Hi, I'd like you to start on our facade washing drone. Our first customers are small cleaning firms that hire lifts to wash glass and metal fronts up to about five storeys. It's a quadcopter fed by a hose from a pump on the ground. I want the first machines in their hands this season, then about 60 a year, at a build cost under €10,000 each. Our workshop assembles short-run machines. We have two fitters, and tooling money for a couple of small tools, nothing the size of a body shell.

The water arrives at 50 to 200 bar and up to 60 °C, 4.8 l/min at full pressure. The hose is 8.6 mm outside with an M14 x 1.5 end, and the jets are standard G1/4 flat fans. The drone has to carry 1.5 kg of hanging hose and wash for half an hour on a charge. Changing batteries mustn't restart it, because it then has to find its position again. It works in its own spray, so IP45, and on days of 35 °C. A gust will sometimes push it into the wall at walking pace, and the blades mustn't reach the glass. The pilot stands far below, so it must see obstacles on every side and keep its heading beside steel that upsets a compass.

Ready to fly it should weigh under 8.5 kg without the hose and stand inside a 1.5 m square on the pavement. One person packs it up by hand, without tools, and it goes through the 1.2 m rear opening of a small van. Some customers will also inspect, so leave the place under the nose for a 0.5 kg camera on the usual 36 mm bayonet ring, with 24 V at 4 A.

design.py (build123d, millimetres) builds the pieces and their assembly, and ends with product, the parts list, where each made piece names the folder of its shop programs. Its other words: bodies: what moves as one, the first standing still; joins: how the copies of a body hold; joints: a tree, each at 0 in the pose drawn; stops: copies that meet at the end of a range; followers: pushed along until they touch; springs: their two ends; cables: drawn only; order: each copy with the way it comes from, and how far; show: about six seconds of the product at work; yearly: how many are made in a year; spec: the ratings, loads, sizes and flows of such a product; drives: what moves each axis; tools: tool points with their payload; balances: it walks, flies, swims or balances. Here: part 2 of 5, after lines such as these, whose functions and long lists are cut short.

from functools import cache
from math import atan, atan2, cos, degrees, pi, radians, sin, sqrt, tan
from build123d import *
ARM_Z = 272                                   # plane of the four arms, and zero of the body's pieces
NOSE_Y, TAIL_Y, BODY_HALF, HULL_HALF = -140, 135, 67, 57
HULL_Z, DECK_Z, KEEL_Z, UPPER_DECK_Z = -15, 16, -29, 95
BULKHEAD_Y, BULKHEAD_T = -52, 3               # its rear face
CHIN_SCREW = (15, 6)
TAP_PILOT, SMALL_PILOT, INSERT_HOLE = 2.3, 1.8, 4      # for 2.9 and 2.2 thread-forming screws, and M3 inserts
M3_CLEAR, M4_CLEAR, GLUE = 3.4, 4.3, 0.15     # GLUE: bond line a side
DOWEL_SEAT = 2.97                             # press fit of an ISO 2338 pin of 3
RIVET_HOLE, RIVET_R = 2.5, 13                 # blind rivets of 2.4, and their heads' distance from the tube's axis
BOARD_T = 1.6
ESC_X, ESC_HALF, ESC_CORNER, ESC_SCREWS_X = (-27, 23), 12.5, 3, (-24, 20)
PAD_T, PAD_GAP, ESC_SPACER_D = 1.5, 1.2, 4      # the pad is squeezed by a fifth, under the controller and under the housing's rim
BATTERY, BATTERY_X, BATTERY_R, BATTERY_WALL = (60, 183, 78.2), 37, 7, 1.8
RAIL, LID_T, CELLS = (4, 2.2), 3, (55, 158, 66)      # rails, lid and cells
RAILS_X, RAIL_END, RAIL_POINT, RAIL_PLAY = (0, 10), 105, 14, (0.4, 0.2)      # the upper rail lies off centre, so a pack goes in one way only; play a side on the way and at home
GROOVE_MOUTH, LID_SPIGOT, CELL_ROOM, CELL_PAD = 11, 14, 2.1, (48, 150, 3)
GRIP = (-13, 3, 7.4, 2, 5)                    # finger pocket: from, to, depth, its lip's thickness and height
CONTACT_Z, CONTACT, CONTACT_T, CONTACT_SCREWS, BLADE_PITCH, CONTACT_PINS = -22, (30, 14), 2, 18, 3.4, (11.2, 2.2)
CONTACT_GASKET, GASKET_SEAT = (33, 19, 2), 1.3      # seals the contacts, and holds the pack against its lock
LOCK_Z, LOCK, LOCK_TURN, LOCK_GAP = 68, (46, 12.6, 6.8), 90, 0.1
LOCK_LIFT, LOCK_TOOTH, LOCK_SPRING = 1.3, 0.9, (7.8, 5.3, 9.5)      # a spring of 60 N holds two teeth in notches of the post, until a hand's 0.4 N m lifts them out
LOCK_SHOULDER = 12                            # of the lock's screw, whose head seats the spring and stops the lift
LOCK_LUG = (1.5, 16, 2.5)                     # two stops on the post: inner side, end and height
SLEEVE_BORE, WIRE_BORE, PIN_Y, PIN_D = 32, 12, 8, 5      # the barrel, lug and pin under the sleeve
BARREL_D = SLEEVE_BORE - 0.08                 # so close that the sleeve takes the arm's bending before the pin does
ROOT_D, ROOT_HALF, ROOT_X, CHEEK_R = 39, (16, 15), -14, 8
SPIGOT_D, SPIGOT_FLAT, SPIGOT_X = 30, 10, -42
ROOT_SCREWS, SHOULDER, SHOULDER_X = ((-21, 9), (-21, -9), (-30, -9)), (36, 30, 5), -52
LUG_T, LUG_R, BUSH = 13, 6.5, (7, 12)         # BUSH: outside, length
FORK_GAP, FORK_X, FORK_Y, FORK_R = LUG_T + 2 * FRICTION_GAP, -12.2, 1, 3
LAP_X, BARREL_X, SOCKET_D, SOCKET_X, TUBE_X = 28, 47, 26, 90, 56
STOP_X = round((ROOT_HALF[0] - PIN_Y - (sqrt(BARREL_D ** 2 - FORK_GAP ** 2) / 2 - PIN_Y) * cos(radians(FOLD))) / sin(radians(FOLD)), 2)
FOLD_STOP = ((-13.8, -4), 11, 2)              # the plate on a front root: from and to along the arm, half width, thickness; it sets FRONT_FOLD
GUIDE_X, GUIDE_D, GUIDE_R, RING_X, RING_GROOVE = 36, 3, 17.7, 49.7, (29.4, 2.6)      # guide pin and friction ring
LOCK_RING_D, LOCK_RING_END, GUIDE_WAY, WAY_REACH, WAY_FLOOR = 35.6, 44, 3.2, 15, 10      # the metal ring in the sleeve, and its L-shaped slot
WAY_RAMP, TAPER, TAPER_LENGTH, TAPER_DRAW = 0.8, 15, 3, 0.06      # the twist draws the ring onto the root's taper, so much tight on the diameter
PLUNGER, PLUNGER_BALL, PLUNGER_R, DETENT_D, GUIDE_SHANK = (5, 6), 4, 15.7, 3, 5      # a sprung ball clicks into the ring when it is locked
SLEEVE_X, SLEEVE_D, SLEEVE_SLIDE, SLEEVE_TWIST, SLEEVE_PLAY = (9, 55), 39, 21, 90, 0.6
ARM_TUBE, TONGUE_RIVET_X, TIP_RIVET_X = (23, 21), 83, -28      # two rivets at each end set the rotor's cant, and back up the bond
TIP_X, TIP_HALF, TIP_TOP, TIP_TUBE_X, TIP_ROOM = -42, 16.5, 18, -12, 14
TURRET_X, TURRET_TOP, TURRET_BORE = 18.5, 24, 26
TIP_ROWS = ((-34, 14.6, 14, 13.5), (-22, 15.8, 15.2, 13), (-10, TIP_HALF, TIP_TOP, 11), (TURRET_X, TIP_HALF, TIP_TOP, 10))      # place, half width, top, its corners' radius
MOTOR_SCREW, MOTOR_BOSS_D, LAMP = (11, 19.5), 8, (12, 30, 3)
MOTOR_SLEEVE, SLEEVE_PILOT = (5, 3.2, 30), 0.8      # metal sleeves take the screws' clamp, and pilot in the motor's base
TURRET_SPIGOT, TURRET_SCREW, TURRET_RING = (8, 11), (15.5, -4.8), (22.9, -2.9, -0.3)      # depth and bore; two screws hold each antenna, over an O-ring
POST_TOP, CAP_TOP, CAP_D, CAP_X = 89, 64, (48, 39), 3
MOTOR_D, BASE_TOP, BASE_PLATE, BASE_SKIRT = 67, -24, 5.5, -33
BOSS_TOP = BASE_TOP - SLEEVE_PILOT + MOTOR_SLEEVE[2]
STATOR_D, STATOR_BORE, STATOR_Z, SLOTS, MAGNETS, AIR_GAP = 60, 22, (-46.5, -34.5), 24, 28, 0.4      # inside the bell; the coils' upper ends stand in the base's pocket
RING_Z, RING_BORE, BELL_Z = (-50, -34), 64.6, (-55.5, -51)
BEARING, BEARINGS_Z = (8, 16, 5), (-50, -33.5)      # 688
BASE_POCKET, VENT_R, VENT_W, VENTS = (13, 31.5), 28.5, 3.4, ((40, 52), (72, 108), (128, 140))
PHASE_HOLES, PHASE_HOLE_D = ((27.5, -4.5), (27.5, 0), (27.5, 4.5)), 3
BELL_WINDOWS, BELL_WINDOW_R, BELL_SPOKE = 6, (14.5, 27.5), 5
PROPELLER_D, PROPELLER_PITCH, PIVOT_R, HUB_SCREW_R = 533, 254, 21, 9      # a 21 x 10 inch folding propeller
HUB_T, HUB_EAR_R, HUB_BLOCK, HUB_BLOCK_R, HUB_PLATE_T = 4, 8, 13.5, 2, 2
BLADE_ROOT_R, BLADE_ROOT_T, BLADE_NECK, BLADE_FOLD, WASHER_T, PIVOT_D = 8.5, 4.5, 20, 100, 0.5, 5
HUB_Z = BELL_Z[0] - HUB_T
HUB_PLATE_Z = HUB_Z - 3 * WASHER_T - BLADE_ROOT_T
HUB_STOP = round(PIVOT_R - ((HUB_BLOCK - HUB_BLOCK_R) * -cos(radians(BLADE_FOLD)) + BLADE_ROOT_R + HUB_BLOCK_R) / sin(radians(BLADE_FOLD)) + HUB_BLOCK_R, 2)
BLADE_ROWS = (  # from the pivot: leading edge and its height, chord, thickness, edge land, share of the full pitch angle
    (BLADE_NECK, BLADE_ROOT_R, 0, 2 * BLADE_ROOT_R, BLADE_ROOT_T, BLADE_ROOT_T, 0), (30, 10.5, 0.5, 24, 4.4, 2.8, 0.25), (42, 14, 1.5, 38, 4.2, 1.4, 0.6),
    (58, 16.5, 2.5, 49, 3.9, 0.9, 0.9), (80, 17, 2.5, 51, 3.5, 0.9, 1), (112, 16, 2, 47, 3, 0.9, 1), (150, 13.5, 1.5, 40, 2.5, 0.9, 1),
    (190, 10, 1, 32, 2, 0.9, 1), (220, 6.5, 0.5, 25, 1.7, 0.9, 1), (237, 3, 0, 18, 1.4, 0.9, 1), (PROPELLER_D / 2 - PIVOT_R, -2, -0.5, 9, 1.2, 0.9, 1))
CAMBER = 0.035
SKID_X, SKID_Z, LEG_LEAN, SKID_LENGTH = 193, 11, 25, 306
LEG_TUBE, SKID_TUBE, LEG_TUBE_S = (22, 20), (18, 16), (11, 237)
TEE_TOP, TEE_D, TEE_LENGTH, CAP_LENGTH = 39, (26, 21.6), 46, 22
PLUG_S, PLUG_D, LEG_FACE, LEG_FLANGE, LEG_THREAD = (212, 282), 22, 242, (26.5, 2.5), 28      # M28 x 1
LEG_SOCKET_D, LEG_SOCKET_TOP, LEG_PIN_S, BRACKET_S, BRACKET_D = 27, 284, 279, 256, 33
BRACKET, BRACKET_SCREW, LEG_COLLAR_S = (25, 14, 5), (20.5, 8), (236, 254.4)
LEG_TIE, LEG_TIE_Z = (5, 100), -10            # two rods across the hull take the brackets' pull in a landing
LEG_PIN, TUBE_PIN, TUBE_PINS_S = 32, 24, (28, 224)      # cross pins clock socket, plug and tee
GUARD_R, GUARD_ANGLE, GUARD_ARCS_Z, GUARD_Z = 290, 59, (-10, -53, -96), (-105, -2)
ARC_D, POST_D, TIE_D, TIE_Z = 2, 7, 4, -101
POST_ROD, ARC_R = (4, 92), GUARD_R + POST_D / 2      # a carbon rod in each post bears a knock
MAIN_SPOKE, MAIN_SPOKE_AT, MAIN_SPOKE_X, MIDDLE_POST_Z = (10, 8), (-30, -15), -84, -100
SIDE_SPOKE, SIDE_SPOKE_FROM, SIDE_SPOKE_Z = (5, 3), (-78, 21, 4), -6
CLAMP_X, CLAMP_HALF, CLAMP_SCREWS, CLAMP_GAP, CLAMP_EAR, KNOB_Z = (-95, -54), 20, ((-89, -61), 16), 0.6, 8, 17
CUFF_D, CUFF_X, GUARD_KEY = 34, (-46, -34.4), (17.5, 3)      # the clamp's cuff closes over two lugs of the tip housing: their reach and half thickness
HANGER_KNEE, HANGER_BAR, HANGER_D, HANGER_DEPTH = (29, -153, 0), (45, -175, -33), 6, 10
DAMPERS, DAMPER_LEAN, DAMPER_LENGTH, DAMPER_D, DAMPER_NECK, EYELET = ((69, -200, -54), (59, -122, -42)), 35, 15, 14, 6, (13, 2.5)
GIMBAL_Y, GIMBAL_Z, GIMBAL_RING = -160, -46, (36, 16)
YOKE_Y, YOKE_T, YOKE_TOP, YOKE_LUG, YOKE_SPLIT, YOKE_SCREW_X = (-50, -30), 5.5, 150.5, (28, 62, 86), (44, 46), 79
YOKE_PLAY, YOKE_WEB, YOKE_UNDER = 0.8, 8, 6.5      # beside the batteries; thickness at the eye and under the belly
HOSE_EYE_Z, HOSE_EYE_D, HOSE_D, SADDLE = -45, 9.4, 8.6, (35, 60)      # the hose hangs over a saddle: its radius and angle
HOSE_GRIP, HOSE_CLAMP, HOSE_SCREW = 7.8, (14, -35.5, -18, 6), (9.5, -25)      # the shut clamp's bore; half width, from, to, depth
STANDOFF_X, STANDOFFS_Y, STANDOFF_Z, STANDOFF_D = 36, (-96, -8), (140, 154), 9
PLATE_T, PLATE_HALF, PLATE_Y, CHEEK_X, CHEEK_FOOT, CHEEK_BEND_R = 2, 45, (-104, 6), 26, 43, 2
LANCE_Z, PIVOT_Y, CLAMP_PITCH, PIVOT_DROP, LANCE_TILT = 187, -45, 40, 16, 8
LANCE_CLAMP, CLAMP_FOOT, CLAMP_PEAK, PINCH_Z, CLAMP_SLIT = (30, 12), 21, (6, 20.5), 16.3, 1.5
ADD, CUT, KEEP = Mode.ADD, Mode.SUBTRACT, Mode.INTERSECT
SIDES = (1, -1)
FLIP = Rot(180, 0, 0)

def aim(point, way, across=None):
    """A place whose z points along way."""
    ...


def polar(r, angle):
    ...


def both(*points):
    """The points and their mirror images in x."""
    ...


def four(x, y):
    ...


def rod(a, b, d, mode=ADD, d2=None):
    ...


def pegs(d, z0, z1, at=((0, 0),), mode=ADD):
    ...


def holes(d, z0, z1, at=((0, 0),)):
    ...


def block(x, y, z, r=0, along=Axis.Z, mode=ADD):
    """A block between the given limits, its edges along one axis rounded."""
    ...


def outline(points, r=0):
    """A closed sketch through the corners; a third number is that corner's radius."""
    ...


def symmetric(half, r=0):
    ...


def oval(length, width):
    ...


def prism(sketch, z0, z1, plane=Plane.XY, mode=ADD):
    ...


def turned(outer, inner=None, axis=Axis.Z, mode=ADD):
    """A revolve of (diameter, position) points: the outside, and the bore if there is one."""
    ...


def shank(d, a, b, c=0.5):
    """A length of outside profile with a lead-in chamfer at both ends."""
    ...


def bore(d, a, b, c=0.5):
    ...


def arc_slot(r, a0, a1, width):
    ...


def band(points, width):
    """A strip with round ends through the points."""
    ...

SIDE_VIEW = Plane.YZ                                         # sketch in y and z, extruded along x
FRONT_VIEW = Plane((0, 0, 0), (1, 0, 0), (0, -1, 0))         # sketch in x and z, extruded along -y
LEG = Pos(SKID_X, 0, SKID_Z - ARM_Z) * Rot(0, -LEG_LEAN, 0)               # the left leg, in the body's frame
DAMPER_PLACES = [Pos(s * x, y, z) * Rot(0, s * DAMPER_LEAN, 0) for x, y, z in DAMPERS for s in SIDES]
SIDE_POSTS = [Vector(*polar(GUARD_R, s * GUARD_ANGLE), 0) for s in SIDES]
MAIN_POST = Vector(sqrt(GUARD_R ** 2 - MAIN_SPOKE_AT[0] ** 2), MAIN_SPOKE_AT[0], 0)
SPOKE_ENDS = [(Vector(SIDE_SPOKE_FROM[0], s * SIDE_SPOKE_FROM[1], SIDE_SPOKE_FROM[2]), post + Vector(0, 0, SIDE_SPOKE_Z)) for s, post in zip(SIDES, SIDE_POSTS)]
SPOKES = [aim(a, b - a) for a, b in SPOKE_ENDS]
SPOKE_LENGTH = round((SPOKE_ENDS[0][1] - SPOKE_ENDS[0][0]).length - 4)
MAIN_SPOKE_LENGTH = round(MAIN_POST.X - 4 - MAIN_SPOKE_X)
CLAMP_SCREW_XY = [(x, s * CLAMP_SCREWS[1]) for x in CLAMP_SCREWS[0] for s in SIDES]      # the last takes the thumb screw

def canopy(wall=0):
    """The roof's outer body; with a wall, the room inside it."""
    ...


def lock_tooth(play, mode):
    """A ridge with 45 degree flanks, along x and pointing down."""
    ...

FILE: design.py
# ================================================================ batteries
def rail_grooves():
    """Their mouths flare, and find the rails from 5 aside."""
    half, h, depth = RAIL[0] / 2 + RAIL_PLAY[0], BATTERY[2] / 2, RAIL[1] + 0.3
    for x, z in zip(RAILS_X, (-h, h - depth)):
        prism(Pos(x, 0) * symmetric([(GROOVE_MOUTH / 2, 0), (half, RAIL_POINT), (half, RAIL_END - BULKHEAD_Y + 3)]), z, z + depth, mode=CUT)


@cache
def make_battery_case():
    w, length, h = BATTERY[0] / 2, BATTERY[1], BATTERY[2] / 2
    low, high, depth, lip, hook = GRIP
    with BuildPart() as p:
        block(w, (LID_T, length), h, BATTERY_R, Axis.Y)
        chamfer(p.faces().sort_by(Axis.Y)[-1].edges(), 2.5)
        block(w - BATTERY_WALL, (LID_T, length - 9), h - BATTERY_WALL, BATTERY_R - BATTERY_WALL, Axis.Y, CUT)
        for s, groove_x in zip((-1, 1), RAILS_X):      # ribs carry the cells' pads, and back the grooves
            for x, half in ((groove_x, GROOVE_MOUTH / 2 + 1), *both((w - 9, 1))):
                block((x - half, x + half), (LID_T, length - 9), (s * (CELLS[2] / 2 + CELL_ROOM), s * (h - 1)))
        rail_grooves()
        block(w - 5, (length - depth, length), (low, high), 3, Axis.Y, CUT)      # finger pocket, and the hollow behind its lip
        block(w - 5, (length - depth, length - lip), (low, high + hook), 3, Axis.Y, CUT)
        with Locations(*((x, length, low - 9) for x in (-15, -9, -3, 3))):      # recesses for the charge gauge and its key
            block(2, 0.8, 1, mode=CUT)
        rod((14, length - 0.8, low - 9), (14, length, low - 9), 8, CUT)
    return p.part


@cache
def make_battery_lid():
    w, h, room = BATTERY[0] / 2, BATTERY[2] / 2, CELLS[2] / 2 + CELL_ROOM
    with BuildPart() as p:
        block(w, (0, LID_T), h, BATTERY_R, Axis.Y)
        chamfer(p.faces().sort_by(Axis.Y)[0].edges(), 2)
        block(w - BATTERY_WALL - GLUE, (LID_T, LID_SPIGOT), room - GLUE, 4, Axis.Y)
        block(w - 2 * BATTERY_WALL, (LID_T, LID_SPIGOT), CELLS[2] / 2 - 1, 3, Axis.Y, CUT)
        rail_grooves()
        with Locations((0, 0, CONTACT_Z)):
            block(CONTACT[0] / 2 + GLUE, (0, LID_T), CONTACT[1] / 2 + GLUE, mode=CUT)
    return p.part


@cache
def make_contact_gasket():
    with BuildPart() as p:
        block(CONTACT_GASKET[0] / 2, CONTACT_GASKET[1] / 2, (0, CONTACT_GASKET[2]), 2)
        block(CONTACT[0] / 2 - 2, CONTACT[1] / 2 - 1.5, (0, CONTACT_GASKET[2]), 0.5, mode=CUT)
    return p.part


@cache
def make_battery_lock():
    length, width, thick = LOCK
    floor, boss = LOCK_SHOULDER - LOCK_SPRING[2], LOCK_SHOULDER - LOCK_LIFT
    with BuildPart() as p:
        prism(oval(length, width), 0, thick)
        for s in SIDES:      # each wing passes over a lug of the post, and stops on it
            block((-s, s * (LOCK_LUG[1] + 2)), (s * LOCK_LUG[0], s * width), (0, LOCK_LUG[2] + 0.4), mode=CUT)
        pegs(width - 0.6, 0, boss)
        with PolarLocations(0, 2):
            lock_tooth(0, ADD)
        with Locations(*both((15, 0, 0))):
            block(7, 2, (thick, thick + 5), 1.5, Axis.Y)
        turned([(PIVOT_D + 0.3, 0), (PIVOT_D + 0.3, floor), (LOCK_SPRING[0] + 0.4, floor), (LOCK_SPRING[0] + 0.4, boss)], mode=CUT)
    return p.part


# ================================================================ arm hinges
TAPER_RISE, TAPER_X = 2 * tan(radians(TAPER)), SLEEVE_X[0] + TAPER_LENGTH      # on the diameter, for each mm; where the ring's taper ends
ROOT_OUTER = [(SPIGOT_D - 2, SPIGOT_X), (SPIGOT_D, SPIGOT_X + 1), (SPIGOT_D, ROOT_X), (ROOT_D, ROOT_X), (ROOT_D, CHEEK_R - 2), (ROOT_D - 4, CHEEK_R),
              (SLEEVE_BORE + TAPER_DRAW + TAPER_RISE * (TAPER_X - CHEEK_R), CHEEK_R), (BARREL_D, TAPER_X + (SLEEVE_BORE + TAPER_DRAW - BARREL_D) / TAPER_RISE),
              (BARREL_D, LAP_X - TAPER_LENGTH), (BARREL_D - TAPER_RISE * TAPER_LENGTH, LAP_X)]
ROOT_INNER = bore(WIRE_BORE, SPIGOT_X, LAP_X, 1)
TONGUE_OUTER = [(BARREL_D, -LUG_R), (BARREL_D, BARREL_X - 0.8), (BARREL_D - 1.6, BARREL_X), (SOCKET_D, BARREL_X), (SOCKET_D, SOCKET_X - 0.5), (SOCKET_D - 1, SOCKET_X)]
TONGUE_DRILLS = ((7, 10.5), (WIRE_BORE, 19))      # size, and where it ends; the small one makes room for the loom up to the lug
TONGUE_INNER = [(0, -LUG_R), *(p for (d, x), before in zip(TONGUE_DRILLS, (0, TONGUE_DRILLS[0][0])) for p in ((before, x - (d - before) / 2 / tan(radians(70))), (d, x))),
                (WIRE_BORE, TUBE_X), (ARM_TUBE[0] + 2 * GLUE, TUBE_X), (ARM_TUBE[0] + 2 * GLUE, SOCKET_X - 0.4), (ARM_TUBE[0] + 1, SOCKET_X)]
LOCK_RING_OUTER = shank(LOCK_RING_D, SLEEVE_X[0], LOCK_RING_END, 0.2)
LOCK_RING_INNER = [(SLEEVE_BORE + TAPER_RISE * TAPER_LENGTH, SLEEVE_X[0]), (SLEEVE_BORE, TAPER_X), (SLEEVE_BORE, LOCK_RING_END - 0.8), (SLEEVE_BORE + 1.6, LOCK_RING_END)]
WAY_X, WAY_RISE = GUIDE_X + (GUIDE_WAY - GUIDE_D) / 2, 0.625 * WAY_RAMP      # locked, the pin bears on the ramp
LOCKED_WAYS = [((WAY_X, 0), (WAY_X - rise, WAY_REACH)) for rise in (0, WAY_RISE)]
OPEN_WAYS = [((WAY_X, 0), (WAY_X, -WAY_REACH)), ((WAY_X - WAY_RAMP, 0), (WAY_X - WAY_RAMP + WAY_RISE, -WAY_REACH)), ((GUIDE_X, 0), (GUIDE_X - SLEEVE_SLIDE, 0))]
PLUNGER_SEAT = PLUNGER[0] - 0.03
BALL_R = round(sqrt(SLEEVE_BORE ** 2 - DETENT_D ** 2) / 2 - sqrt(PLUNGER_BALL ** 2 - DETENT_D ** 2) / 2, 2)      # of the ball's centre, as it lies in the ring's hole
PIN_GROOVE = (4, -ROOT_HALF[1] - 0.85, -ROOT_HALF[1] - 0.1)      # for a DIN 6799 E-clip
PIN_OUTER = [(PIN_D - 0.7, -ROOT_HALF[1] - 2.4), (PIN_D - 0.04, -ROOT_HALF[1] - 2), (PIN_D - 0.04, ROOT_HALF[1]), (8, ROOT_HALF[1]), (8, ROOT_HALF[1] + 1.3), (7, ROOT_HALF[1] + 1.8)]


def spigot(d, flat, x0, x1):
    with BuildPart() as p:
        rod((x0, 0, 0), (x1, 0, 0), d)
        block((x0, x1), d, flat, mode=KEEP)
    return p.part


def groove(d, z0, z1, axis=Axis.Z):
    turned([(d + 10, z0), (d + 10, z1)], [(d, z0), (d, z1)], axis, CUT)


def cheek_waste():
    """What is cut away to round the fork's cheeks about the pin."""
    with BuildSketch() as s:
        with Locations((0, PIN_Y)):
            Rectangle(2 * CHEEK_R, 2 * CHEEK_R, align=Align.MIN)
            Circle(CHEEK_R, mode=CUT)
    return s.sketch


@cache
def make_arm_root():      # bedded in epoxy in the frame's socket, and screwed
    with BuildPart() as p:
        turned(ROOT_OUTER, ROOT_INNER, Axis.X)
        block((SPIGOT_X, LAP_X), ROOT_HALF[0] + 0.01, ROOT_D, mode=KEEP)
        for s in SIDES:
            block((ROOT_X, CHEEK_R), ROOT_D, (s * ROOT_HALF[1], s * ROOT_D), mode=CUT)
            block((SPIGOT_X, ROOT_X), ROOT_D, (s * SPIGOT_FLAT, s * ROOT_D), mode=CUT)
        block((CHEEK_R, LAP_X), (0, ROOT_D), ROOT_D, mode=CUT)      # the half lap
        block((FORK_X, LAP_X), (FORK_Y, ROOT_D), FORK_GAP / 2, FORK_R, Axis.Y, CUT)
        prism(cheek_waste(), -ROOT_D, ROOT_D, mode=CUT)
        holes(PIN_D, -ROOT_D, ROOT_D, [(0, PIN_Y)])
        holes(3, -ROOT_D, ROOT_D, ROOT_SCREWS)
    return p.part


@cache
def make_fold_stop():      # bonded on a front arm's root, astride the fork
    x, half, thick = FOLD_STOP
    y = ROOT_HALF[0] + 0.01
    with BuildPart() as p:
        block(x, (y, y + thick), half)
        block((FORK_X, 0), (y - 1, y + thick + 1), FORK_GAP / 2, FORK_R, Axis.Y, CUT)
    return p.part


@cache
def make_hinge_tongue():
    with BuildPart() as p:
        turned(TONGUE_OUTER, TONGUE_INNER, Axis.X)
        block((-LUG_R, LAP_X + 0.3), (-BARREL_D, 0), BARREL_D, mode=CUT)      # the half lap
        with BuildPart(mode=CUT):
            block((-LUG_R - 1, STOP_X), BARREL_D, BARREL_D)
            prism(Pos(STOP_X / 2 + LUG_R / 2, PIN_Y) * oval(STOP_X + 3 * LUG_R - 0.02, 2 * LUG_R), -LUG_T / 2, LUG_T / 2, mode=CUT)
        holes(BUSH[0], -LUG_T, LUG_T, [(0, PIN_Y)])
        holes(GUIDE_D, 0, BARREL_D, [(GUIDE_X, 0)])
        holes(PLUNGER_SEAT, -BARREL_D, 0, [(GUIDE_X, 0)])
        holes(RIVET_HOLE, -SOCKET_D, SOCKET_D, [(TONGUE_RIVET_X, 0)])
    return p.part


@cache
def make_hinge_pin():
    with BuildPart() as p:
        turned(PIN_OUTER)
        groove(*PIN_GROOVE)
    return p.part


@cache
def make_lock_ring():
    with BuildPart() as p:
        turned(LOCK_RING_OUTER, LOCK_RING_INNER, Axis.X)
        for turn, ways in ((0, LOCKED_WAYS), (-SLEEVE_TWIST, OPEN_WAYS)):      # the guide pin's way runs round the ring, then along it
            with Locations(Rot(turn, 0, 0)):
                for ends in ways:
                    prism(band(ends, GUIDE_WAY), WAY_FLOOR, SLEEVE_D, mode=CUT)
        holes(DETENT_D, -SLEEVE_D, 0, [(GUIDE_X, 0)])
    return p.part


@cache
def make_lock_sleeve():
    x0, x1 = SLEEVE_X
    seat, barrel, lip = LOCK_RING_D + 2 * GLUE, SLEEVE_BORE + SLEEVE_PLAY, SOCKET_D + SLEEVE_PLAY
    with BuildPart() as p:
        turned([(SLEEVE_D - 1.2, x0), (SLEEVE_D, x0 + 1), (SLEEVE_D, BARREL_X - 1), (SLEEVE_D - 3, BARREL_X + 3), (SOCKET_D + 3.6, x1)],
               [(seat, x0), (seat, LOCK_RING_END), (barrel, LOCK_RING_END), (barrel, BARREL_X + 0.4), (lip, BARREL_X + 0.4), (lip, x1)], Axis.X)
        turned(bore(RING_GROOVE[0], RING_X - RING_GROOVE[1] / 2, RING_X + RING_GROOVE[1] / 2, 0), axis=Axis.X, mode=CUT)
        with Locations(*(Rot(angle, 0, 0) for angle in range(15, 360, 30))):      # grip ribs
            block((x0 + 6, BARREL_X - 3), 1.3, (SLEEVE_D / 2 - 1, SLEEVE_D / 2 + 0.7))
        holes(M3_CLEAR, 0, SLEEVE_D, [(GUIDE_X, 0)])      # the guide pin is screwed in through here, after sleeve and ring have been bonded on the bench
    return p.part


# ================================================================ arm tips
MOTOR_SCREWS = four(*MOTOR_SCREW)
TIP_RIVETS = [aim((TIP_RIVET_X, s * RIVET_R, 0), (0, s, 0)) for s in SIDES]
TURRET_SCREWS = [aim((0, s * TURRET_SCREW[0], TURRET_SCREW[1]), (0, s, 0)) for s in SIDES]


@cache
def make_tip_housing():
    tube = ARM_TUBE[0] + 2 * GLUE
    with BuildPart() as p:
        loft([SIDE_VIEW.offset(x) * symmetric([(half, BASE_TOP), (half, top, r)]) for x, half, top, r in TIP_ROWS], ruled=True)
        prism(outline([(TIP_X, BASE_TOP), (TIP_X + 13, BASE_TOP), (TIP_X + 8, -14), (TIP_X, -14)]), -30, 30, FRONT_VIEW, CUT)
        turned([(tube + 2.4, TIP_X), (tube + 3.6, TIP_X + 1), (tube + 4.4, TIP_X + 9)], axis=Axis.X)
        block((TIP_X + 0.5, TIP_X + 9), *GUARD_KEY, 0.8, Axis.X)
        with Locations((TURRET_X, 0, 0)):
            turned([(2 * TIP_HALF, BASE_TOP), (2 * TIP_HALF, TURRET_TOP - 1.5), (2 * TIP_HALF - 2, TURRET_TOP)])
        block(50, 30, (BASE_TOP, BASE_TOP + PAD_GAP), mode=CUT)      # the rim stands on the pad, the bosses on the motor
        pegs(MOTOR_BOSS_D, BASE_TOP, BOSS_TOP, MOTOR_SCREWS)
        for x, (_, half, top, r) in zip((TIP_ROWS[1][0], -3, 3), (*TIP_ROWS[1:], TIP_ROWS[-1])):      # stiffening ribs
            prism(symmetric([(half + 1.2, -16), (half + 1.2, top + 1, r + 1)]), x - 0.8, x + 0.8, SIDE_VIEW)
        block((ESC_X[0] - 0.6, TURRET_X), TIP_ROOM - 0.6, (BASE_TOP, -14), 2, mode=CUT)
        prism(symmetric([(TIP_ROOM, -15), (TIP_ROOM, TIP_TOP - 2.2, 8)]), TIP_TUBE_X + 2, TURRET_X, SIDE_VIEW, CUT)
        holes(2 * TIP_ROOM - 0.8, BASE_TOP, -14, [(TURRET_X - 1.5, 0)])
        with Locations((TURRET_X, 0, 0)):
            turned([(2 * TIP_ROOM - 1, -14.5), (2 * TIP_ROOM - 1, TIP_TOP - 3), (TURRET_BORE, TIP_TOP - 2), (TURRET_BORE, TURRET_TOP)], mode=CUT)
        turned([(tube + 1, TIP_X), (tube, TIP_X + 0.5), (tube, TIP_TUBE_X), (ARM_TUBE[1] + 0.2, TIP_TUBE_X), (ARM_TUBE[1] + 0.2, TIP_TUBE_X + 3)], axis=Axis.X, mode=CUT)
        holes(MOTOR_SLEEVE[0] + 0.2, BASE_TOP, BOSS_TOP, MOTOR_SCREWS)
        holes(6.6, BOSS_TOP, TIP_TOP - 2, MOTOR_SCREWS)
        with Locations(*TIP_RIVETS):
            turned([(RIVET_HOLE + 0.2, -3), (RIVET_HOLE + 0.2, 0), (7, 0), (7, 5)], mode=CUT)      # sintered holes come out small
        with Locations(*(Pos(TURRET_X, 0, TURRET_TOP) * at for at in TURRET_SCREWS)):
            turned([(2.5, -4), (2.5, 0), (4.8, 0), (4.8, 3)], mode=CUT)
        block((TURRET_X + TIP_HALF - 2.2, 50), LAMP[0] / 2 + GLUE, (LAMP[2] - LAMP[1] / 2 - GLUE, LAMP[2] + LAMP[1] / 2 + GLUE), 4, Axis.X, CUT)
        rod((TURRET_X, 0, LAMP[2]), (50, 0, LAMP[2]), 6, CUT)
    return p.part


def turret_spigot():
    (depth, _), d, (root, z0, z1) = TURRET_SPIGOT, TURRET_BORE - 2 * GLUE, TURRET_RING
    turned([(d - 1, -depth), (d, 0.5 - depth), (d, z0), (root, z0), (root, z1), (d, z1), (d, 0)])
    with Locations(*TURRET_SCREWS):
        holes(SMALL_PILOT, -12, 0)


@cache
def make_radio_post():
    top = POST_TOP - TURRET_TOP
    rows = ((0, 0, 15.4, 15.4), (5, 0.8, 14, 12.5), (14, 1.8, 12, 9.5), (35, 2.2, 10.5, 7.8), (top, 2.2, 8.5, 6.2))      # height, offset, half length, half width
    skin = lambda wall: Solid.make_loft([Wire.make_ellipse(a - wall, b - wall - 0.01, Plane((x, 0, min(z, top - 4 * wall)))) for z, x, a, b in rows[bool(wall):]])
    with BuildPart() as p:
        add(skin(0))
        turret_spigot()
        add(skin(1.5), mode=CUT)
        holes(TURRET_SPIGOT[1], -TURRET_SPIGOT[0], 6)
        holes(6 + 2 * GLUE, 0, top - 1.5, [(rows[-1][1], 0)])      # seat of the dipole
    return p.part


@cache
def make_antenna_base():
    with BuildPart() as p:
        turret_spigot()
        with Locations((CAP_X, 0, 0)):
            turned([(CAP_D[0] - 1, 0), (CAP_D[0], 0.5), (CAP_D[0], 2), (CAP_D[0] - 3.9, 2), (CAP_D[0] - 4.8, 5.5)])
            holes(CAP_D[0] - 8, 2, 6)
        holes(TURRET_SPIGOT[1], -TURRET_SPIGOT[0], 3)
    return p.part


@cache
def make_antenna_cap():
    top = CAP_TOP - TURRET_TOP
    with BuildPart() as p:
        turned([(CAP_D[0], 2), (CAP_D[1], top)])
        fillet(p.edges().sort_by(Axis.Z)[-1], 4)
        turned([(CAP_D[0] - 3.6, 2), (CAP_D[1] - 3, top - 3.5), (CAP_D[1] - 7, top - 1.8)], mode=CUT)
    return p.part


# ================================================================ motors
BASE_UNDER, BEARING_TOP = BASE_TOP - BASE_PLATE, BEARINGS_Z[1] + BEARING[2]
BASE_OUTER = [(STATOR_BORE - 1.1, BEARINGS_Z[0]), (STATOR_BORE - 0.1, BEARINGS_Z[0] + 0.5), (STATOR_BORE - 0.1, STATOR_Z[1]), (2 * BASE_POCKET[0], STATOR_Z[1]), (2 * BASE_POCKET[0], BASE_SKIRT),
              (MOTOR_D - 0.6, BASE_SKIRT), (MOTOR_D, BASE_SKIRT + 0.3), (MOTOR_D, BASE_TOP - 1.5), (MOTOR_D - 3, BASE_TOP)]
SEAT_D, JOURNAL_D = BEARING[1] - 0.01, BEARING[0] - 0.01      # each bearing is pressed in from its own end, and the shaft slips through both
BASE_INNER = [(SEAT_D + 0.8, BEARINGS_Z[0]), (SEAT_D, BEARINGS_Z[0] + 0.4), (SEAT_D, BEARINGS_Z[0] + BEARING[2]), (14, BEARINGS_Z[0] + BEARING[2]),
              (14, BEARINGS_Z[1]), (SEAT_D, BEARINGS_Z[1]), (SEAT_D, BEARING_TOP), (SEAT_D + 0.6, BEARING_TOP + 0.6), (SEAT_D + 0.6, BASE_TOP)]
SHAFT_SPACER_OUTER, SHAFT_SPACER_INNER = shank(10.5, BEARINGS_Z[0] + BEARING[2], BEARINGS_Z[1], 0.2), bore(BEARING[0] + 0.1, BEARINGS_Z[0] + BEARING[2], BEARINGS_Z[1], 0)
BELL_OUTER = [(MOTOR_D - 6, BELL_Z[0]), (MOTOR_D, BELL_Z[0] + 3), (MOTOR_D, RING_Z[0]), (RING_BORE - 0.1, RING_Z[0]), (RING_BORE - 0.1, RING_Z[0] + 2.7), (RING_BORE - 0.7, RING_Z[0] + 3)]
BELL_INNER = [(BEARING[0], BELL_Z[0]), (BEARING[0], BELL_Z[1] - 0.4), (BEARING[0] + 0.8, BELL_Z[1]), (STATOR_D + 1.5, BELL_Z[1]), (STATOR_D + 1.5, RING_Z[0] + 3)]
SHAFT_END, SHAFT_TAP = BEARING_TOP - 0.2, 10
SHAFT_OUTER = [(BEARING[0] - 1, HUB_Z + 1), (BEARING[0] - 0.04, HUB_Z + 1.5), (BEARING[0] - 0.04, BELL_Z[0] - 0.2), (BEARING[0] + 0.04, BELL_Z[0] + 0.2), (BEARING[0] + 0.04, BELL_Z[1]), (10.5, BELL_Z[1]), (10.5, BEARINGS_Z[0]),
               (JOURNAL_D, BEARINGS_Z[0]), (JOURNAL_D, SHAFT_END - 0.4), (BEARING[0] - 0.8, SHAFT_END)]
HUB_SCREWS = [(0, HUB_SCREW_R), (0, -HUB_SCREW_R)]
ESC_SCREWS = [(x, 0) for x in ESC_SCREWS_X]


def blind_thread(d, pitch, top, depth):
    """A tapped hole from above, with the drill's run-on and point."""
    core, end = d - pitch, top - depth - 3 * pitch
    turned([(0, end - core / 2 / tan(radians(70))), (core, end), (core, top - depth), (d, top - depth), (d, top)], mode=CUT)

def bell_window():
    with BuildSketch() as s:
        Circle(BELL_WINDOW_R[1])
        Circle(BELL_WINDOW_R[0], mode=CUT)
        tip = BELL_SPOKE / 2 / sin(pi / BELL_WINDOWS)
        Polygon((tip, 0), *((tip + x, y) for x, y in (polar(40, -180 / BELL_WINDOWS), polar(40, 180 / BELL_WINDOWS))), align=None, mode=KEEP)
        fillet(s.vertices(), 3)
    return s.sketch


@cache
def make_motor_base():
    with BuildPart() as p:
        turned(BASE_OUTER, BASE_INNER)
        turned(bore(2 * BASE_POCKET[1], BASE_SKIRT, BASE_UNDER, 0), bore(2 * BASE_POCKET[0], BASE_SKIRT, BASE_UNDER, 0), mode=CUT)
        for a0, a1 in VENTS:
            for turn in (0, 180):
                prism(arc_slot(VENT_R, a0 + turn, a1 + turn, VENT_W), BASE_UNDER, BASE_TOP, mode=CUT)
        holes(3, BASE_UNDER, BASE_TOP, MOTOR_SCREWS)
        holes(MOTOR_SLEEVE[0] + 0.1, BASE_TOP - SLEEVE_PILOT, BASE_TOP, MOTOR_SCREWS)
        holes(2, BASE_UNDER, BASE_TOP, ESC_SCREWS)
        holes(PHASE_HOLE_D, BASE_UNDER, BASE_TOP, PHASE_HOLES)
    return p.part


@cache
def make_shaft_spacer():      # faced to the distance of the base's two shoulders, so that the end screw clamps the inner rings and spares the balls
    with BuildPart() as p:
        turned(SHAFT_SPACER_OUTER, SHAFT_SPACER_INNER)
    return p.part


@cache
def make_motor_bell():
    with BuildPart() as p:
        turned(BELL_OUTER, BELL_INNER)
        with PolarLocations(0, BELL_WINDOWS):
            prism(bell_window(), *BELL_Z, mode=CUT)
        holes(3, *BELL_Z, HUB_SCREWS)
    return p.part


@cache
def make_motor_shaft():
    with BuildPart() as p:
        turned(SHAFT_OUTER)
        blind_thread(5, 0.8, SHAFT_END, SHAFT_TAP)
    return p.part


@cache
def make_stator():
    z0, z1 = STATOR_Z
    with BuildPart() as p:
        turned(bore(35, z0, z1, 0), bore(STATOR_BORE, z0, z1, 0))
        with PolarLocations(0, SLOTS):
            block((17, STATOR_D / 2 - 0.15), 1.2, STATOR_Z)
            block((STATOR_D / 2 - 1.4, STATOR_D / 2 - 0.15), 3, STATOR_Z)
            block((19, STATOR_D / 2 - 1.8), 2.3, (z0 - 2.8, z1 + 2.8), 2, Axis.X)      # a coil
    return p.part


@cache
def make_magnet_ring():
    with BuildPart() as p:
        turned(bore(MOTOR_D, *RING_Z, 0), bore(RING_BORE, *RING_Z, 0))
        with PolarLocations(0, MAGNETS):
            block((STATOR_D / 2 + AIR_GAP, RING_BORE / 2 + 0.3), 2.8, (STATOR_Z[0] - 0.5, STATOR_Z[1] + 0.5))
    return p.part


def esc_outline():
    (x0, x1), w, c = ESC_X, ESC_HALF, ESC_CORNER
    return [(x0, -w + 1), (x0 + 1, -w), (x1 - c, -w), (x1, -w + c), (x1, w - c), (x1 - c, w), (x0 + 1, w), (x0, w - 1)]


@cache
def make_motor_controller():
    with BuildPart() as p:
        prism(outline(esc_outline()), 0, BOARD_T)
        holes(2.2, 0, BOARD_T, ESC_SCREWS)
    return p.part


@cache
def make_thermal_pad():      # also the tip housing's gasket; a ceramic-filled silicone of 3 W/mK
    with BuildPart() as p:
        pegs(2 * TIP_HALF, 0, PAD_T, [(TURRET_X, 0)])
        block((TIP_X + 13, TURRET_X), TIP_HALF, (0, PAD_T))
        pegs(MOTOR_D - 3, 0, PAD_T, mode=KEEP)
        holes(MOTOR_BOSS_D + 0.6, 0, PAD_T, MOTOR_SCREWS)
        holes(ESC_SPACER_D + 0.3, 0, PAD_T, ESC_SCREWS)
        prism(Pos(PHASE_HOLES[1]) * Rot(0, 0, 90) * oval(2 * PHASE_HOLES[2][1] + PHASE_HOLE_D + 0.4, PHASE_HOLE_D + 0.4), 0, PAD_T, mode=CUT)
    return p.part


# ================================================================ propellers
def hub_outline():
    with BuildSketch() as s:
        SlotCenterToCenter(2 * PIVOT_R, 2 * HUB_EAR_R)
        RectangleRounded(2 * HUB_STOP, 2 * HUB_BLOCK, HUB_BLOCK_R)
        fillet([v for v in s.vertices() if abs(abs(v.X) - HUB_STOP) < 0.01 and abs(abs(v.Y) - HUB_EAR_R) < 0.01], 3.2)
    return s.sketch


@cache
def make_propeller_hub():
    with BuildPart() as p:
        prism(hub_outline(), HUB_Z, BELL_Z[0])
        block(HUB_STOP, HUB_BLOCK, (HUB_PLATE_Z, HUB_Z), HUB_BLOCK_R)      # spaces the plate, and stops the blades
        holes(BEARING[0], HUB_PLATE_Z, BELL_Z[0])
        holes(M3_CLEAR, HUB_PLATE_Z, BELL_Z[0], HUB_SCREWS)
        holes(4, HUB_Z, BELL_Z[0], both((PIVOT_R, 0)))
    return p.part


def hub_plate_blank():
    with BuildSketch() as s:
        add(hub_outline())
        Circle(BEARING[0] / 2, mode=CUT)
        with Locations(*HUB_SCREWS):
            Circle(M3_CLEAR / 2, mode=CUT)
    return s.sketch


@cache
def make_hub_plate():
    with BuildPart() as p:
        prism(hub_plate_blank(), 0, HUB_PLATE_T)
        holes(PIVOT_D, 0, HUB_PLATE_T, both((PIVOT_R, 0)))      # reamed, so that a blade's pull of 800 N finds its screw in double shear
    return p.part


def aerofoil(row, hand, side):
    """Points from the leading to the trailing edge of a blade's section: side 1 above, -1 below, 0 its camber line."""
    x, nose, high, chord, thick, land, share = row
    angle = share * atan(PROPELLER_PITCH / (2 * pi * (x + PIVOT_R)))
    return [Vector(x, hand * (nose - u * chord * cos(angle)),
                   high - u * chord * sin(angle) + share * CAMBER * chord * 4 * u * (1 - u) + side * (land + (thick - land) * f) / 2)
            for u, f in ((0, 0), (0.06, 0.45), (0.16, 0.82), (0.32, 1), (0.55, 0.82), (0.78, 0.45), (1, 0))]


def through(points):
    return Edge.make_spline(points, parameters=[0, 0.06, 0.16, 0.32, 0.55, 0.78, 1])


def blade(hand):
    sections = []
    for row in BLADE_ROWS:
        above, below = aerofoil(row, hand, 1), aerofoil(row, hand, -1)
        sections.append(Wire([through(above), Edge.make_line(above[-1], below[-1]), through(below), Edge.make_line(below[0], above[0])]))
    with BuildPart() as p:
        add(Solid.make_loft(sections))
        prism(outline([(-BLADE_ROOT_R, -BLADE_ROOT_R, BLADE_ROOT_R - 0.01), (BLADE_NECK, -BLADE_ROOT_R), (BLADE_NECK, BLADE_ROOT_R), (-BLADE_ROOT_R, BLADE_ROOT_R, BLADE_ROOT_R - 0.01)]),
              -BLADE_ROOT_T / 2, BLADE_ROOT_T / 2)
        holes(PIVOT_D + 0.25, -BLADE_ROOT_T, BLADE_ROOT_T)
    return p.part


@cache
def make_clockwise_blade():
    return blade(-1)


@cache
def make_anticlockwise_blade():
    return blade(1)


# ================================================================ legs
LEG_BORE = LEG_TUBE[0] + 2 * GLUE
FERRULE_D, FLANGE_S = 24.8, LEG_FACE - LEG_FLANGE[1]
LEG_RELIEF = (LEG_THREAD - 1.6, BRACKET_S - 3, BRACKET_S)
LEG_SOCKET_OUTER = [(LEG_RELIEF[0], LEG_FACE), (LEG_THREAD, LEG_FACE + 0.8), (LEG_THREAD, LEG_RELIEF[1]), (LEG_SOCKET_D, LEG_RELIEF[1]), (LEG_SOCKET_D, LEG_SOCKET_TOP - 0.5), (LEG_SOCKET_D - 1, LEG_SOCKET_TOP)]
LEG_SOCKET_INNER = [(PLUG_D + 1, LEG_FACE), (PLUG_D, LEG_FACE + 0.5), (PLUG_D, LEG_SOCKET_TOP)]
PLUG_OUTER = [(FERRULE_D - 0.8, PLUG_S[0]), (FERRULE_D, PLUG_S[0] + 0.4), (FERRULE_D, FLANGE_S), (LEG_FLANGE[0], FLANGE_S), (LEG_FLANGE[0], LEG_FACE), (PLUG_D - 0.08, LEG_FACE),
              (PLUG_D - 0.08, PLUG_S[1] - 1), (PLUG_D - 1.5, PLUG_S[1])]
PLUG_INNER = [(LEG_BORE + 0.6, PLUG_S[0]), (LEG_BORE, PLUG_S[0] + 0.3), (LEG_BORE, LEG_TUBE_S[1]), (18, LEG_TUBE_S[1]), (18, PLUG_S[1])]
LEG_COLLAR_OUTER = [(BRACKET_D - 5, LEG_COLLAR_S[0]), (BRACKET_D, LEG_COLLAR_S[0] + 4), (BRACKET_D, LEG_COLLAR_S[1] - 0.8), (BRACKET_D - 1.6, LEG_COLLAR_S[1])]
LEG_COLLAR_INNER = [(FERRULE_D + 0.3, LEG_COLLAR_S[0]), (FERRULE_D + 0.3, FLANGE_S), (LEG_THREAD, FLANGE_S), (LEG_THREAD, LEG_COLLAR_S[1])]
PLUG_SLOT = (3.2, LEG_PIN_S - 2.5)
SKID_CAP_D = 2 * SKID_Z


def cross_hole(d, s):
    rod((0, -20, s), (0, 20, s), d, CUT)


@cache
def make_leg_bracket():
    with BuildPart() as p:
        with Locations(LEG):
            turned([(BRACKET_D, BRACKET_S), (BRACKET_D, LEG_SOCKET_TOP), (BRACKET_D - 9, LEG_SOCKET_TOP + 20)])
        axis_x = lambda z: SKID_X - (z + ARM_Z - SKID_Z) * tan(radians(LEG_LEAN))
        prism(outline([(HULL_HALF, -BRACKET[1]), *((axis_x(z), z) for z in (-BRACKET[1], BRACKET[1])), (HULL_HALF, BRACKET[1])]), 0.2 - BRACKET_D / 2, BRACKET_D / 2 - 0.2, FRONT_VIEW)
        block((0, HULL_HALF), 30, 60, mode=CUT)
        block((0, 100), 30, (DECK_Z - 0.5, 60), mode=CUT)
        block((HULL_HALF, HULL_HALF + BRACKET[2]), BRACKET[0], BRACKET[1], 4, Axis.X)
        with Locations(LEG):
            holes(LEG_SOCKET_D + 2 * GLUE, BRACKET_S, LEG_SOCKET_TOP)
            cross_hole(3.1, LEG_PIN_S)
        for y, z in both(BRACKET_SCREW, (BRACKET_SCREW[0], LEG_TIE_Z)):
            rod((HULL_HALF, y, z), (HULL_HALF + BRACKET[2], y, z), M3_CLEAR, CUT)
    return p.part


@cache
def make_leg_socket():
    with BuildPart() as p:
        turned(LEG_SOCKET_OUTER, LEG_SOCKET_INNER)
        groove(*LEG_RELIEF)
        cross_hole(DOWEL_SEAT, LEG_PIN_S)
    return p.part


@cache
def make_leg_plug():
    with BuildPart() as p:
        turned(PLUG_OUTER, PLUG_INNER)
        block(PLUG_SLOT[0] / 2, 20, (PLUG_SLOT[1], PLUG_S[1]), mode=CUT)      # clocks the skid on the socket's pin
        cross_hole(DOWEL_SEAT, TUBE_PINS_S[1])
    return p.part


@cache
def make_leg_collar():
    with BuildPart() as p:
        turned(LEG_COLLAR_OUTER, LEG_COLLAR_INNER)
    return p.part


@cache
def make_skid_tee():
    with BuildPart() as p:
        rod((0, -TEE_LENGTH / 2, 0), (0, TEE_LENGTH / 2, 0), TEE_D[1])
        turned([(TEE_D[1] - 1, 0), (TEE_D[0], LEG_TUBE_S[0]), (TEE_D[0], TEE_TOP - 2), (TEE_D[0] - 1.2, TEE_TOP)])
        prism(symmetric([(TEE_LENGTH / 2 - 2, 5), (TEE_D[0] / 2 - 2, TEE_TOP - 10)]), -2, 2, SIDE_VIEW)
        rod((0, -TEE_LENGTH, 0), (0, TEE_LENGTH, 0), SKID_TUBE[0] + 2 * GLUE, CUT)
        holes(LEG_BORE, LEG_TUBE_S[0], TEE_TOP)
        cross_hole(3.1, TUBE_PINS_S[0])
    return p.part


@cache
def make_skid_cap():
    with BuildPart() as p:
        turned([(SKID_CAP_D - 0.6, 3 - CAP_LENGTH), (SKID_CAP_D, 3 - CAP_LENGTH + 6), (SKID_CAP_D, 3)])
        fillet(p.edges().sort_by(Axis.Z)[-1], 2.5)
        holes(SKID_TUBE[0] - 0.3, 3 - CAP_LENGTH, 0)
    return p.part


# ================================================================ guards
def arc_ways(post):
    """The three arcs pass each post on its outer side, through its stubs."""
    for z in GUARD_ARCS_Z:
        add(Pos(-post) * Pos(0, 0, z) * Solid.make_torus(ARC_R, ARC_D / 2 + 0.15), mode=CUT)


def arc_stub(post, z, back, ahead):
    angle = degrees(atan(post.Y / post.X))
    a, b = (Vector(*polar(ARC_R, angle + degrees(s / ARC_R)), z) - post for s in (-back, ahead))
    rod(a, b, 5.4)


def side_post(side):
    post, (start, end) = SIDE_POSTS[side < 0], SPOKE_ENDS[side < 0]
    top, way = end - post, (start - end).normalized()
    with BuildPart() as p:
        turned(shank(POST_D, *GUARD_Z, 0.4))
        rod(top, top + way * 28, SIDE_SPOKE[0] + 3.2)
        rod(top + way * 22, (0, 0, SIDE_SPOKE_Z - 19), 3.4)      # brace
        for z in GUARD_ARCS_Z:
            arc_stub(post, z, *((17, 3), (3, 17))[side < 0])
        rod((0, side * 2, TIE_Z), (0, -side * 18, TIE_Z), TIE_D + 2.6)
        rod(start - post, start - post - way * SPOKE_LENGTH, SIDE_SPOKE[0] + 2 * GLUE, CUT)
        rod((0, -20, TIE_Z), (0, 20, TIE_Z), TIE_D + 2 * GLUE, CUT)
        arc_ways(post)
        holes(POST_ROD[0] + 2 * GLUE, GUARD_Z[1] - POST_ROD[1], 5)
    return p.part


@cache
def make_left_post():
    return side_post(1)


@cache
def make_right_post():
    return side_post(-1)


@cache
def make_middle_post():
    z, end = MAIN_SPOKE_AT[1], MAIN_SPOKE_X + MAIN_SPOKE_LENGTH - MAIN_POST.X
    with BuildPart() as p:
        turned(shank(POST_D, MIDDLE_POST_Z, z, 0.4))
        with Locations((0, 0, z)):
            turned(shank(MAIN_SPOKE[0] + 4, -27, 4.5, 1.2), axis=Axis.X)
            rod((-28, 0, 0), (end, 0, 0), MAIN_SPOKE[0] + 2 * GLUE, CUT)
        for z in GUARD_ARCS_Z:
            arc_stub(MAIN_POST, z, 9, 9)
        arc_ways(MAIN_POST)
        holes(POST_ROD[0] + 2 * GLUE, MIDDLE_POST_Z, 0)
    return p.part


def clamp_half(side):
    """Half a collar round the arm tube, with its four ears, and the cuff that keys it on the tip housing."""
    (flare, end), (reach, thick) = CUFF_X, GUARD_KEY
    turned([(ARM_TUBE[0] + 7, CLAMP_X[0]), (ARM_TUBE[0] + 7, CLAMP_X[1]), (CUFF_D, flare), (CUFF_D, end)], axis=Axis.X)
    for x in CLAMP_SCREWS[0]:
        block((x - 6, x + 6), CLAMP_HALF + 1, (0, side * CLAMP_EAR), 4)
    block((CLAMP_SCREWS[0][1], end), CLAMP_HALF + 0.5, (0, side * (CLAMP_EAR - 0.5)), 2)
    turned([(ARM_TUBE[0] + 0.6, CLAMP_X[1]), (ARM_TUBE[0] + 0.6, TIP_X - 0.3), (ARM_TUBE[0] + 5.2, TIP_X - 0.3), (ARM_TUBE[0] + 5.2, end)], axis=Axis.X, mode=CUT)
    block((TIP_X - 0.3, end), reach + 0.4, thick + GLUE, mode=CUT)
    block((CLAMP_X[0], end), 30, (side * CLAMP_GAP, -side * 30), mode=CUT)


@cache
def make_guard_clamp():
    y, z = MAIN_SPOKE_AT
    with BuildPart() as p:
        clamp_half(1)
        block((CLAMP_SCREWS[0][0] + 7, CLAMP_SCREWS[0][1] - 7), 8, (0, 30), 3, mode=CUT)      # window between the straps
        block((CLAMP_X[0] + 10, CLAMP_X[1] - 11), CLAMP_HALF + 1, (CLAMP_GAP, CLAMP_EAR - 1))
        with Locations((0, y, z)):
            turned(shank(MAIN_SPOKE[0] + 5, MAIN_SPOKE_X - 3, TIP_X - 2, 1), axis=Axis.X)
        prism(outline([(y - 3, z), (-CLAMP_HALF - 2.5, z), (-CLAMP_HALF - 2.5, CLAMP_GAP), (-CLAMP_HALF + 0.5, CLAMP_GAP), (-CLAMP_HALF + 0.5, CLAMP_EAR - 2), (y + 2, CLAMP_EAR - 2)]),
              MAIN_SPOKE_X, CLAMP_X[1] - 3, SIDE_VIEW)
        pegs(9, CLAMP_EAR, KNOB_Z, CLAMP_SCREW_XY[-1:])
        with Locations(*SPOKES):
            turned(shank(SIDE_SPOKE[0] + 4, -5, 26, 1))
            holes(SIDE_SPOKE[0] + 2 * GLUE, 0, 30)
        block((CLAMP_X[0], CLAMP_X[1]), CLAMP_HALF + 1.5, (CLAMP_GAP, -8), mode=CUT)
        rod((MAIN_SPOKE_X, y, z), (0, y, z), MAIN_SPOKE[0] + 2 * GLUE, CUT)
        rod((CLAMP_X[0], 0, 0), (CLAMP_X[1], 0, 0), ARM_TUBE[0], CUT)
        holes(M3_CLEAR, 0, KNOB_Z, CLAMP_SCREW_XY)
        holes(6.2, CLAMP_EAR, KNOB_Z, CLAMP_SCREW_XY[:-1])
    return p.part


@cache
def make_guard_clamp_cap():
    with BuildPart() as p:
        clamp_half(-1)
        rod((CLAMP_X[0], 0, 0), (CLAMP_X[1], 0, 0), ARM_TUBE[0], CUT)
        holes(INSERT_HOLE, -CLAMP_EAR - 2, 0, CLAMP_SCREW_XY)
    return p.part


@cache
def make_guard_arc():      # a straight rod, drawn as it is sprung into the posts
    reach = GUARD_ANGLE + degrees(POST_D / 2 / ARC_R)
    with BuildPart() as p:
        add(Solid.revolve(Face(Wire.make_circle(ARC_D / 2, Plane((*polar(ARC_R, -reach), 0), z_dir=(*polar(1, 90 - reach), 0)))), 2 * reach, Axis.Z))
    return p.part


# ================================================================ gimbal hanger
def strut(points, d):
    for a, b in zip(points, points[1:]):
        rod(a, b, d)
    add([Pos(q) * Rot(20, 35, 0) * Solid.make_sphere(d / 2 + 0.3) for q in points[1:-1]])


def inboard(place, drop):
    """Where an arm meets a damper's eyelet."""
    return (place * Pos(-(1 if place.position.X > 0 else -1) * (EYELET[0] / 2 + 1.5), 0, drop)).position


@cache
def make_gimbal_hanger():
    x, z = CHIN_SCREW
    with BuildPart() as p:
        block(x + 5, (NOSE_Y - 5, NOSE_Y), (z - 4.5, z + 4.5), 4, Axis.Y)
        for s, front, rear in zip(SIDES, DAMPER_PLACES[:2], DAMPER_PLACES[2:]):
            knee, bar = both(HANGER_KNEE)[s < 0], both(HANGER_BAR)[s < 0]
            foot, ahead = Vector(s * (x + 3.5), NOSE_Y - 3.2, z), Vector(0, HANGER_D - HANGER_DEPTH, 0)
            strut([foot, knee, bar, inboard(front, 3)], HANGER_D)
            strut([foot + ahead / 2, Vector(knee) + ahead + Vector(0, 0, 2), bar], HANGER_D - 0.4)      # deepens the strut against a knock from ahead
            rod(bar, (rear * Pos(0, -EYELET[0] / 2, 2.5)).position, HANGER_D - 1)
        rod(*both(HANGER_BAR), HANGER_D - 1.4)
        with Locations(*DAMPER_PLACES):
            pegs(EYELET[0] + 3, 0, EYELET[1] + 1)
            turned([(DAMPER_D + 0.5, -6), (DAMPER_D + 0.5, 0), (DAMPER_NECK, 0), (DAMPER_NECK, EYELET[1]), (10, EYELET[1]), (10, 10)], mode=CUT)
        block(x + 9, (NOSE_Y, NOSE_Y + 5), (z - 8, z + 8), mode=CUT)
        with Locations(*(aim((x, NOSE_Y - 5, z), (0, -1, 0)) for x, z in both(CHIN_SCREW))):
            turned([(M3_CLEAR, -5), (M3_CLEAR, 0), (6.2, 0), (6.2, 8)], mode=CUT)
    return p.part


@cache
def make_gimbal_plate():
    d = GIMBAL_RING[0]
    with BuildPart() as p:
        with Locations((0, GIMBAL_Y, GIMBAL_Z)):
            pegs(d + 8, 0, 5)
            block(15, (-11, 13), (5, 14), 5)      # case of the payload port
        for place in DAMPER_PLACES:
            end = inboard(place, -DAMPER_LENGTH - 1)
            way = Vector(end.X, end.Y - GIMBAL_Y, 0).normalized()
            centre = Vector(0, GIMBAL_Y, GIMBAL_Z + 2.5)
            strut([centre + way * (d / 2), centre + way * (d / 2 + 11), end], HANGER_D - 1.2)
        with Locations(*(place * Pos(0, 0, -DAMPER_LENGTH) * FLIP for place in DAMPER_PLACES)):
            pegs(EYELET[0] + 3, 0, EYELET[1] + 1)
            turned([(DAMPER_D + 0.5, -6), (DAMPER_D + 0.5, 0), (DAMPER_NECK, 0), (DAMPER_NECK, EYELET[1]), (10, EYELET[1]), (10, 10)], mode=CUT)
        with Locations((0, GIMBAL_Y, GIMBAL_Z)):
            holes(d - 6, 0, 3.5)
            block(13, (-9, 11), (3, 12), 3, mode=CUT)
            rod((0, 0, 8.5), (0, 20, 8.5), 4.4, CUT)
    return p.part


@cache
def make_payload_port():
    d, h = GIMBAL_RING
    with BuildPart() as p:
        turned([(d - 8, -h), (d - 3, -h + 1), (d - 3, -h + 4), (d, -h + 4), (d, -3), (d - 3, -3), (d - 3, 0), (d - 6 - 2 * GLUE, 0), (d - 6 - 2 * GLUE, 3)])
        with PolarLocations(d / 2, 18):
            block(0.7, 1, (-h + 4, -3), mode=CUT)
    return p.part


@cache
def make_gimbal_damper():
    t, n = EYELET[1], -DAMPER_LENGTH
    with BuildPart() as p:
        turned([(7, n - t - 2), (9, n - t), (DAMPER_NECK, n - t), (DAMPER_NECK, n), (10, n), (DAMPER_D - 1, n + 3), (DAMPER_D, n / 2), (DAMPER_D - 1, -3), (10, 0),
                (DAMPER_NECK, 0), (DAMPER_NECK, t), (9, t), (3.6, t + 2.5), (3.6, t + 9)])
    return p.part


# ================================================================ yoke, which carries the hose
HOSE_INSERT_Z = HOSE_EYE_Z + 10


def hose_jaw():
    """Two ridges bite 0.4 a side into the hose's cover."""
    (_, y0, y1, _), free = HOSE_CLAMP, HOSE_D + 0.1
    ridges = [(d, y + dy) for y in (HOSE_SCREW[1] - 3.5, HOSE_SCREW[1] + 3.5) for d, dy in ((free, -2), (HOSE_GRIP, -1), (HOSE_GRIP, 1), (free, 2))]
    with Locations(aim((0, 0, HOSE_EYE_Z), (0, 1, 0))):
        turned([(HOSE_EYE_D, y0), (free, y0 + 1), *ridges, (free, y1 - 1), (HOSE_EYE_D + 1, y1)], mode=CUT)


def yoke_lugs(z0, z1):
    for s in SIDES:
        block((s * (BODY_HALF + 1), s * YOKE_LUG[2]), YOKE_Y, (z0, z1), 3)
    holes(M4_CLEAR, z0, z1, both((YOKE_SCREW_X, sum(YOKE_Y) / 2)))


@cache
def make_upper_yoke():
    half = BODY_HALF + 0.3 + YOKE_T
    with BuildPart() as p:
        prism(symmetric([(half, YOKE_SPLIT[1]), (half, YOKE_TOP, 12)]), -YOKE_Y[1], -YOKE_Y[0], FRONT_VIEW)
        yoke_lugs(YOKE_SPLIT[1], YOKE_LUG[1])
        add(Pos(0, 0, -0.3) * canopy(-0.3), mode=CUT)
        block(BODY_HALF + YOKE_PLAY, YOKE_Y, (0, UPPER_DECK_Z + 1), mode=CUT)
    return p.part


@cache
def make_lower_yoke():
    half, inner, middle = BODY_HALF + 0.3 + YOKE_T, BODY_HALF + YOKE_PLAY, sum(YOKE_Y) / 2
    with BuildPart() as p:
        prism(symmetric([(9, HOSE_EYE_Z - 11, 8), (26, KEEL_Z - YOKE_UNDER - 0.5, 10), (HULL_HALF + 2, KEEL_Z - 5, 12), (HULL_HALF + 7.5, -8, 20), (half, DECK_Z - 6, 10), (half, YOKE_SPLIT[0])]), -YOKE_Y[1], -YOKE_Y[0], FRONT_VIEW)
        yoke_lugs(YOKE_LUG[0], YOKE_SPLIT[0])
        prism(symmetric([(HULL_HALF - 15, KEEL_Z), (HULL_HALF - 7.7, KEEL_Z + 1.8), (HULL_HALF - 2.7, KEEL_Z + 6.8), (HULL_HALF + 0.4, HULL_Z), (HULL_HALF + 0.4, -6), (inner, DECK_Z - 4), (inner, 60)]),
              -YOKE_Y[1], -YOKE_Y[0], FRONT_VIEW, CUT)
        for y in ((YOKE_Y[0], middle - YOKE_WEB / 2), (middle + YOKE_WEB / 2, YOKE_Y[1])):      # below the strap only a web is left
            block(half, y, (KEEL_Z - YOKE_UNDER, -80), mode=CUT)
        with Locations(aim((0, middle, HOSE_EYE_Z), (0, 1, 0))):
            turned(bore(HOSE_EYE_D, -YOKE_WEB / 2, YOKE_WEB / 2, 0), mode=CUT)
        with BuildSketch(FRONT_VIEW.offset(YOKE_WEB / 2 - middle)):      # the saddle: a gutter on a rib
            with Locations((0, HOSE_EYE_Z)):
                Circle(HOSE_EYE_D / 2 + 2)
                Rectangle(4, 21)
                Circle(HOSE_EYE_D / 2, mode=CUT)
                Rectangle(20, 20, align=(Align.CENTER, Align.MIN), mode=CUT)
        revolve(axis=Axis((0, middle - YOKE_WEB / 2, HOSE_EYE_Z - SADDLE[0]), (1, 0, 0)), revolution_arc=SADDLE[1])
        block(HOSE_CLAMP[0], (middle, HOSE_CLAMP[2]), (HOSE_EYE_Z, HOSE_INSERT_Z), 2)
        rod((0, middle - 1, HOSE_EYE_Z), (0, HOSE_CLAMP[1], HOSE_EYE_Z), HOSE_EYE_D, CUT)
        hose_jaw()
        holes(INSERT_HOLE, HOSE_EYE_Z, HOSE_INSERT_Z, both(HOSE_SCREW))
    return p.part


@cache
def make_hose_stop():      # two screws draw it onto the hose
    half, y0, y1, depth = HOSE_CLAMP
    with BuildPart() as p:
        rod((0, y0, HOSE_EYE_Z), (0, y1, HOSE_EYE_Z), HOSE_GRIP + 5.4)
        block(half, (y0, y1), (HOSE_EYE_Z, HOSE_EYE_Z + half), mode=CUT)
        block(half, (y0, y1), (HOSE_EYE_Z - depth, HOSE_EYE_Z), 2)
        hose_jaw()
        holes(M3_CLEAR, HOSE_EYE_Z - depth, HOSE_EYE_Z, both(HOSE_SCREW))
    return p.part


# ================================================================ lance mount
STANDOFF_OUTER, STANDOFF_INNER = shank(STANDOFF_D, 0, STANDOFF_Z[1] - STANDOFF_Z[0], 0.4), bore(M3_CLEAR, 0, STANDOFF_Z[1] - STANDOFF_Z[0], 0)
SPACER_LENGTH = CHEEK_X - LANCE_CLAMP[0] / 2
LANCE_SPACER_OUTER, LANCE_SPACER_INNER = shank(STANDOFF_D, 0, SPACER_LENGTH, 0.4), bore(M4_CLEAR, 0, SPACER_LENGTH, 0)
CHEEK_Z, PIVOT_Z = STANDOFF_Z[1] + PLATE_T, LANCE_Z - PIVOT_DROP
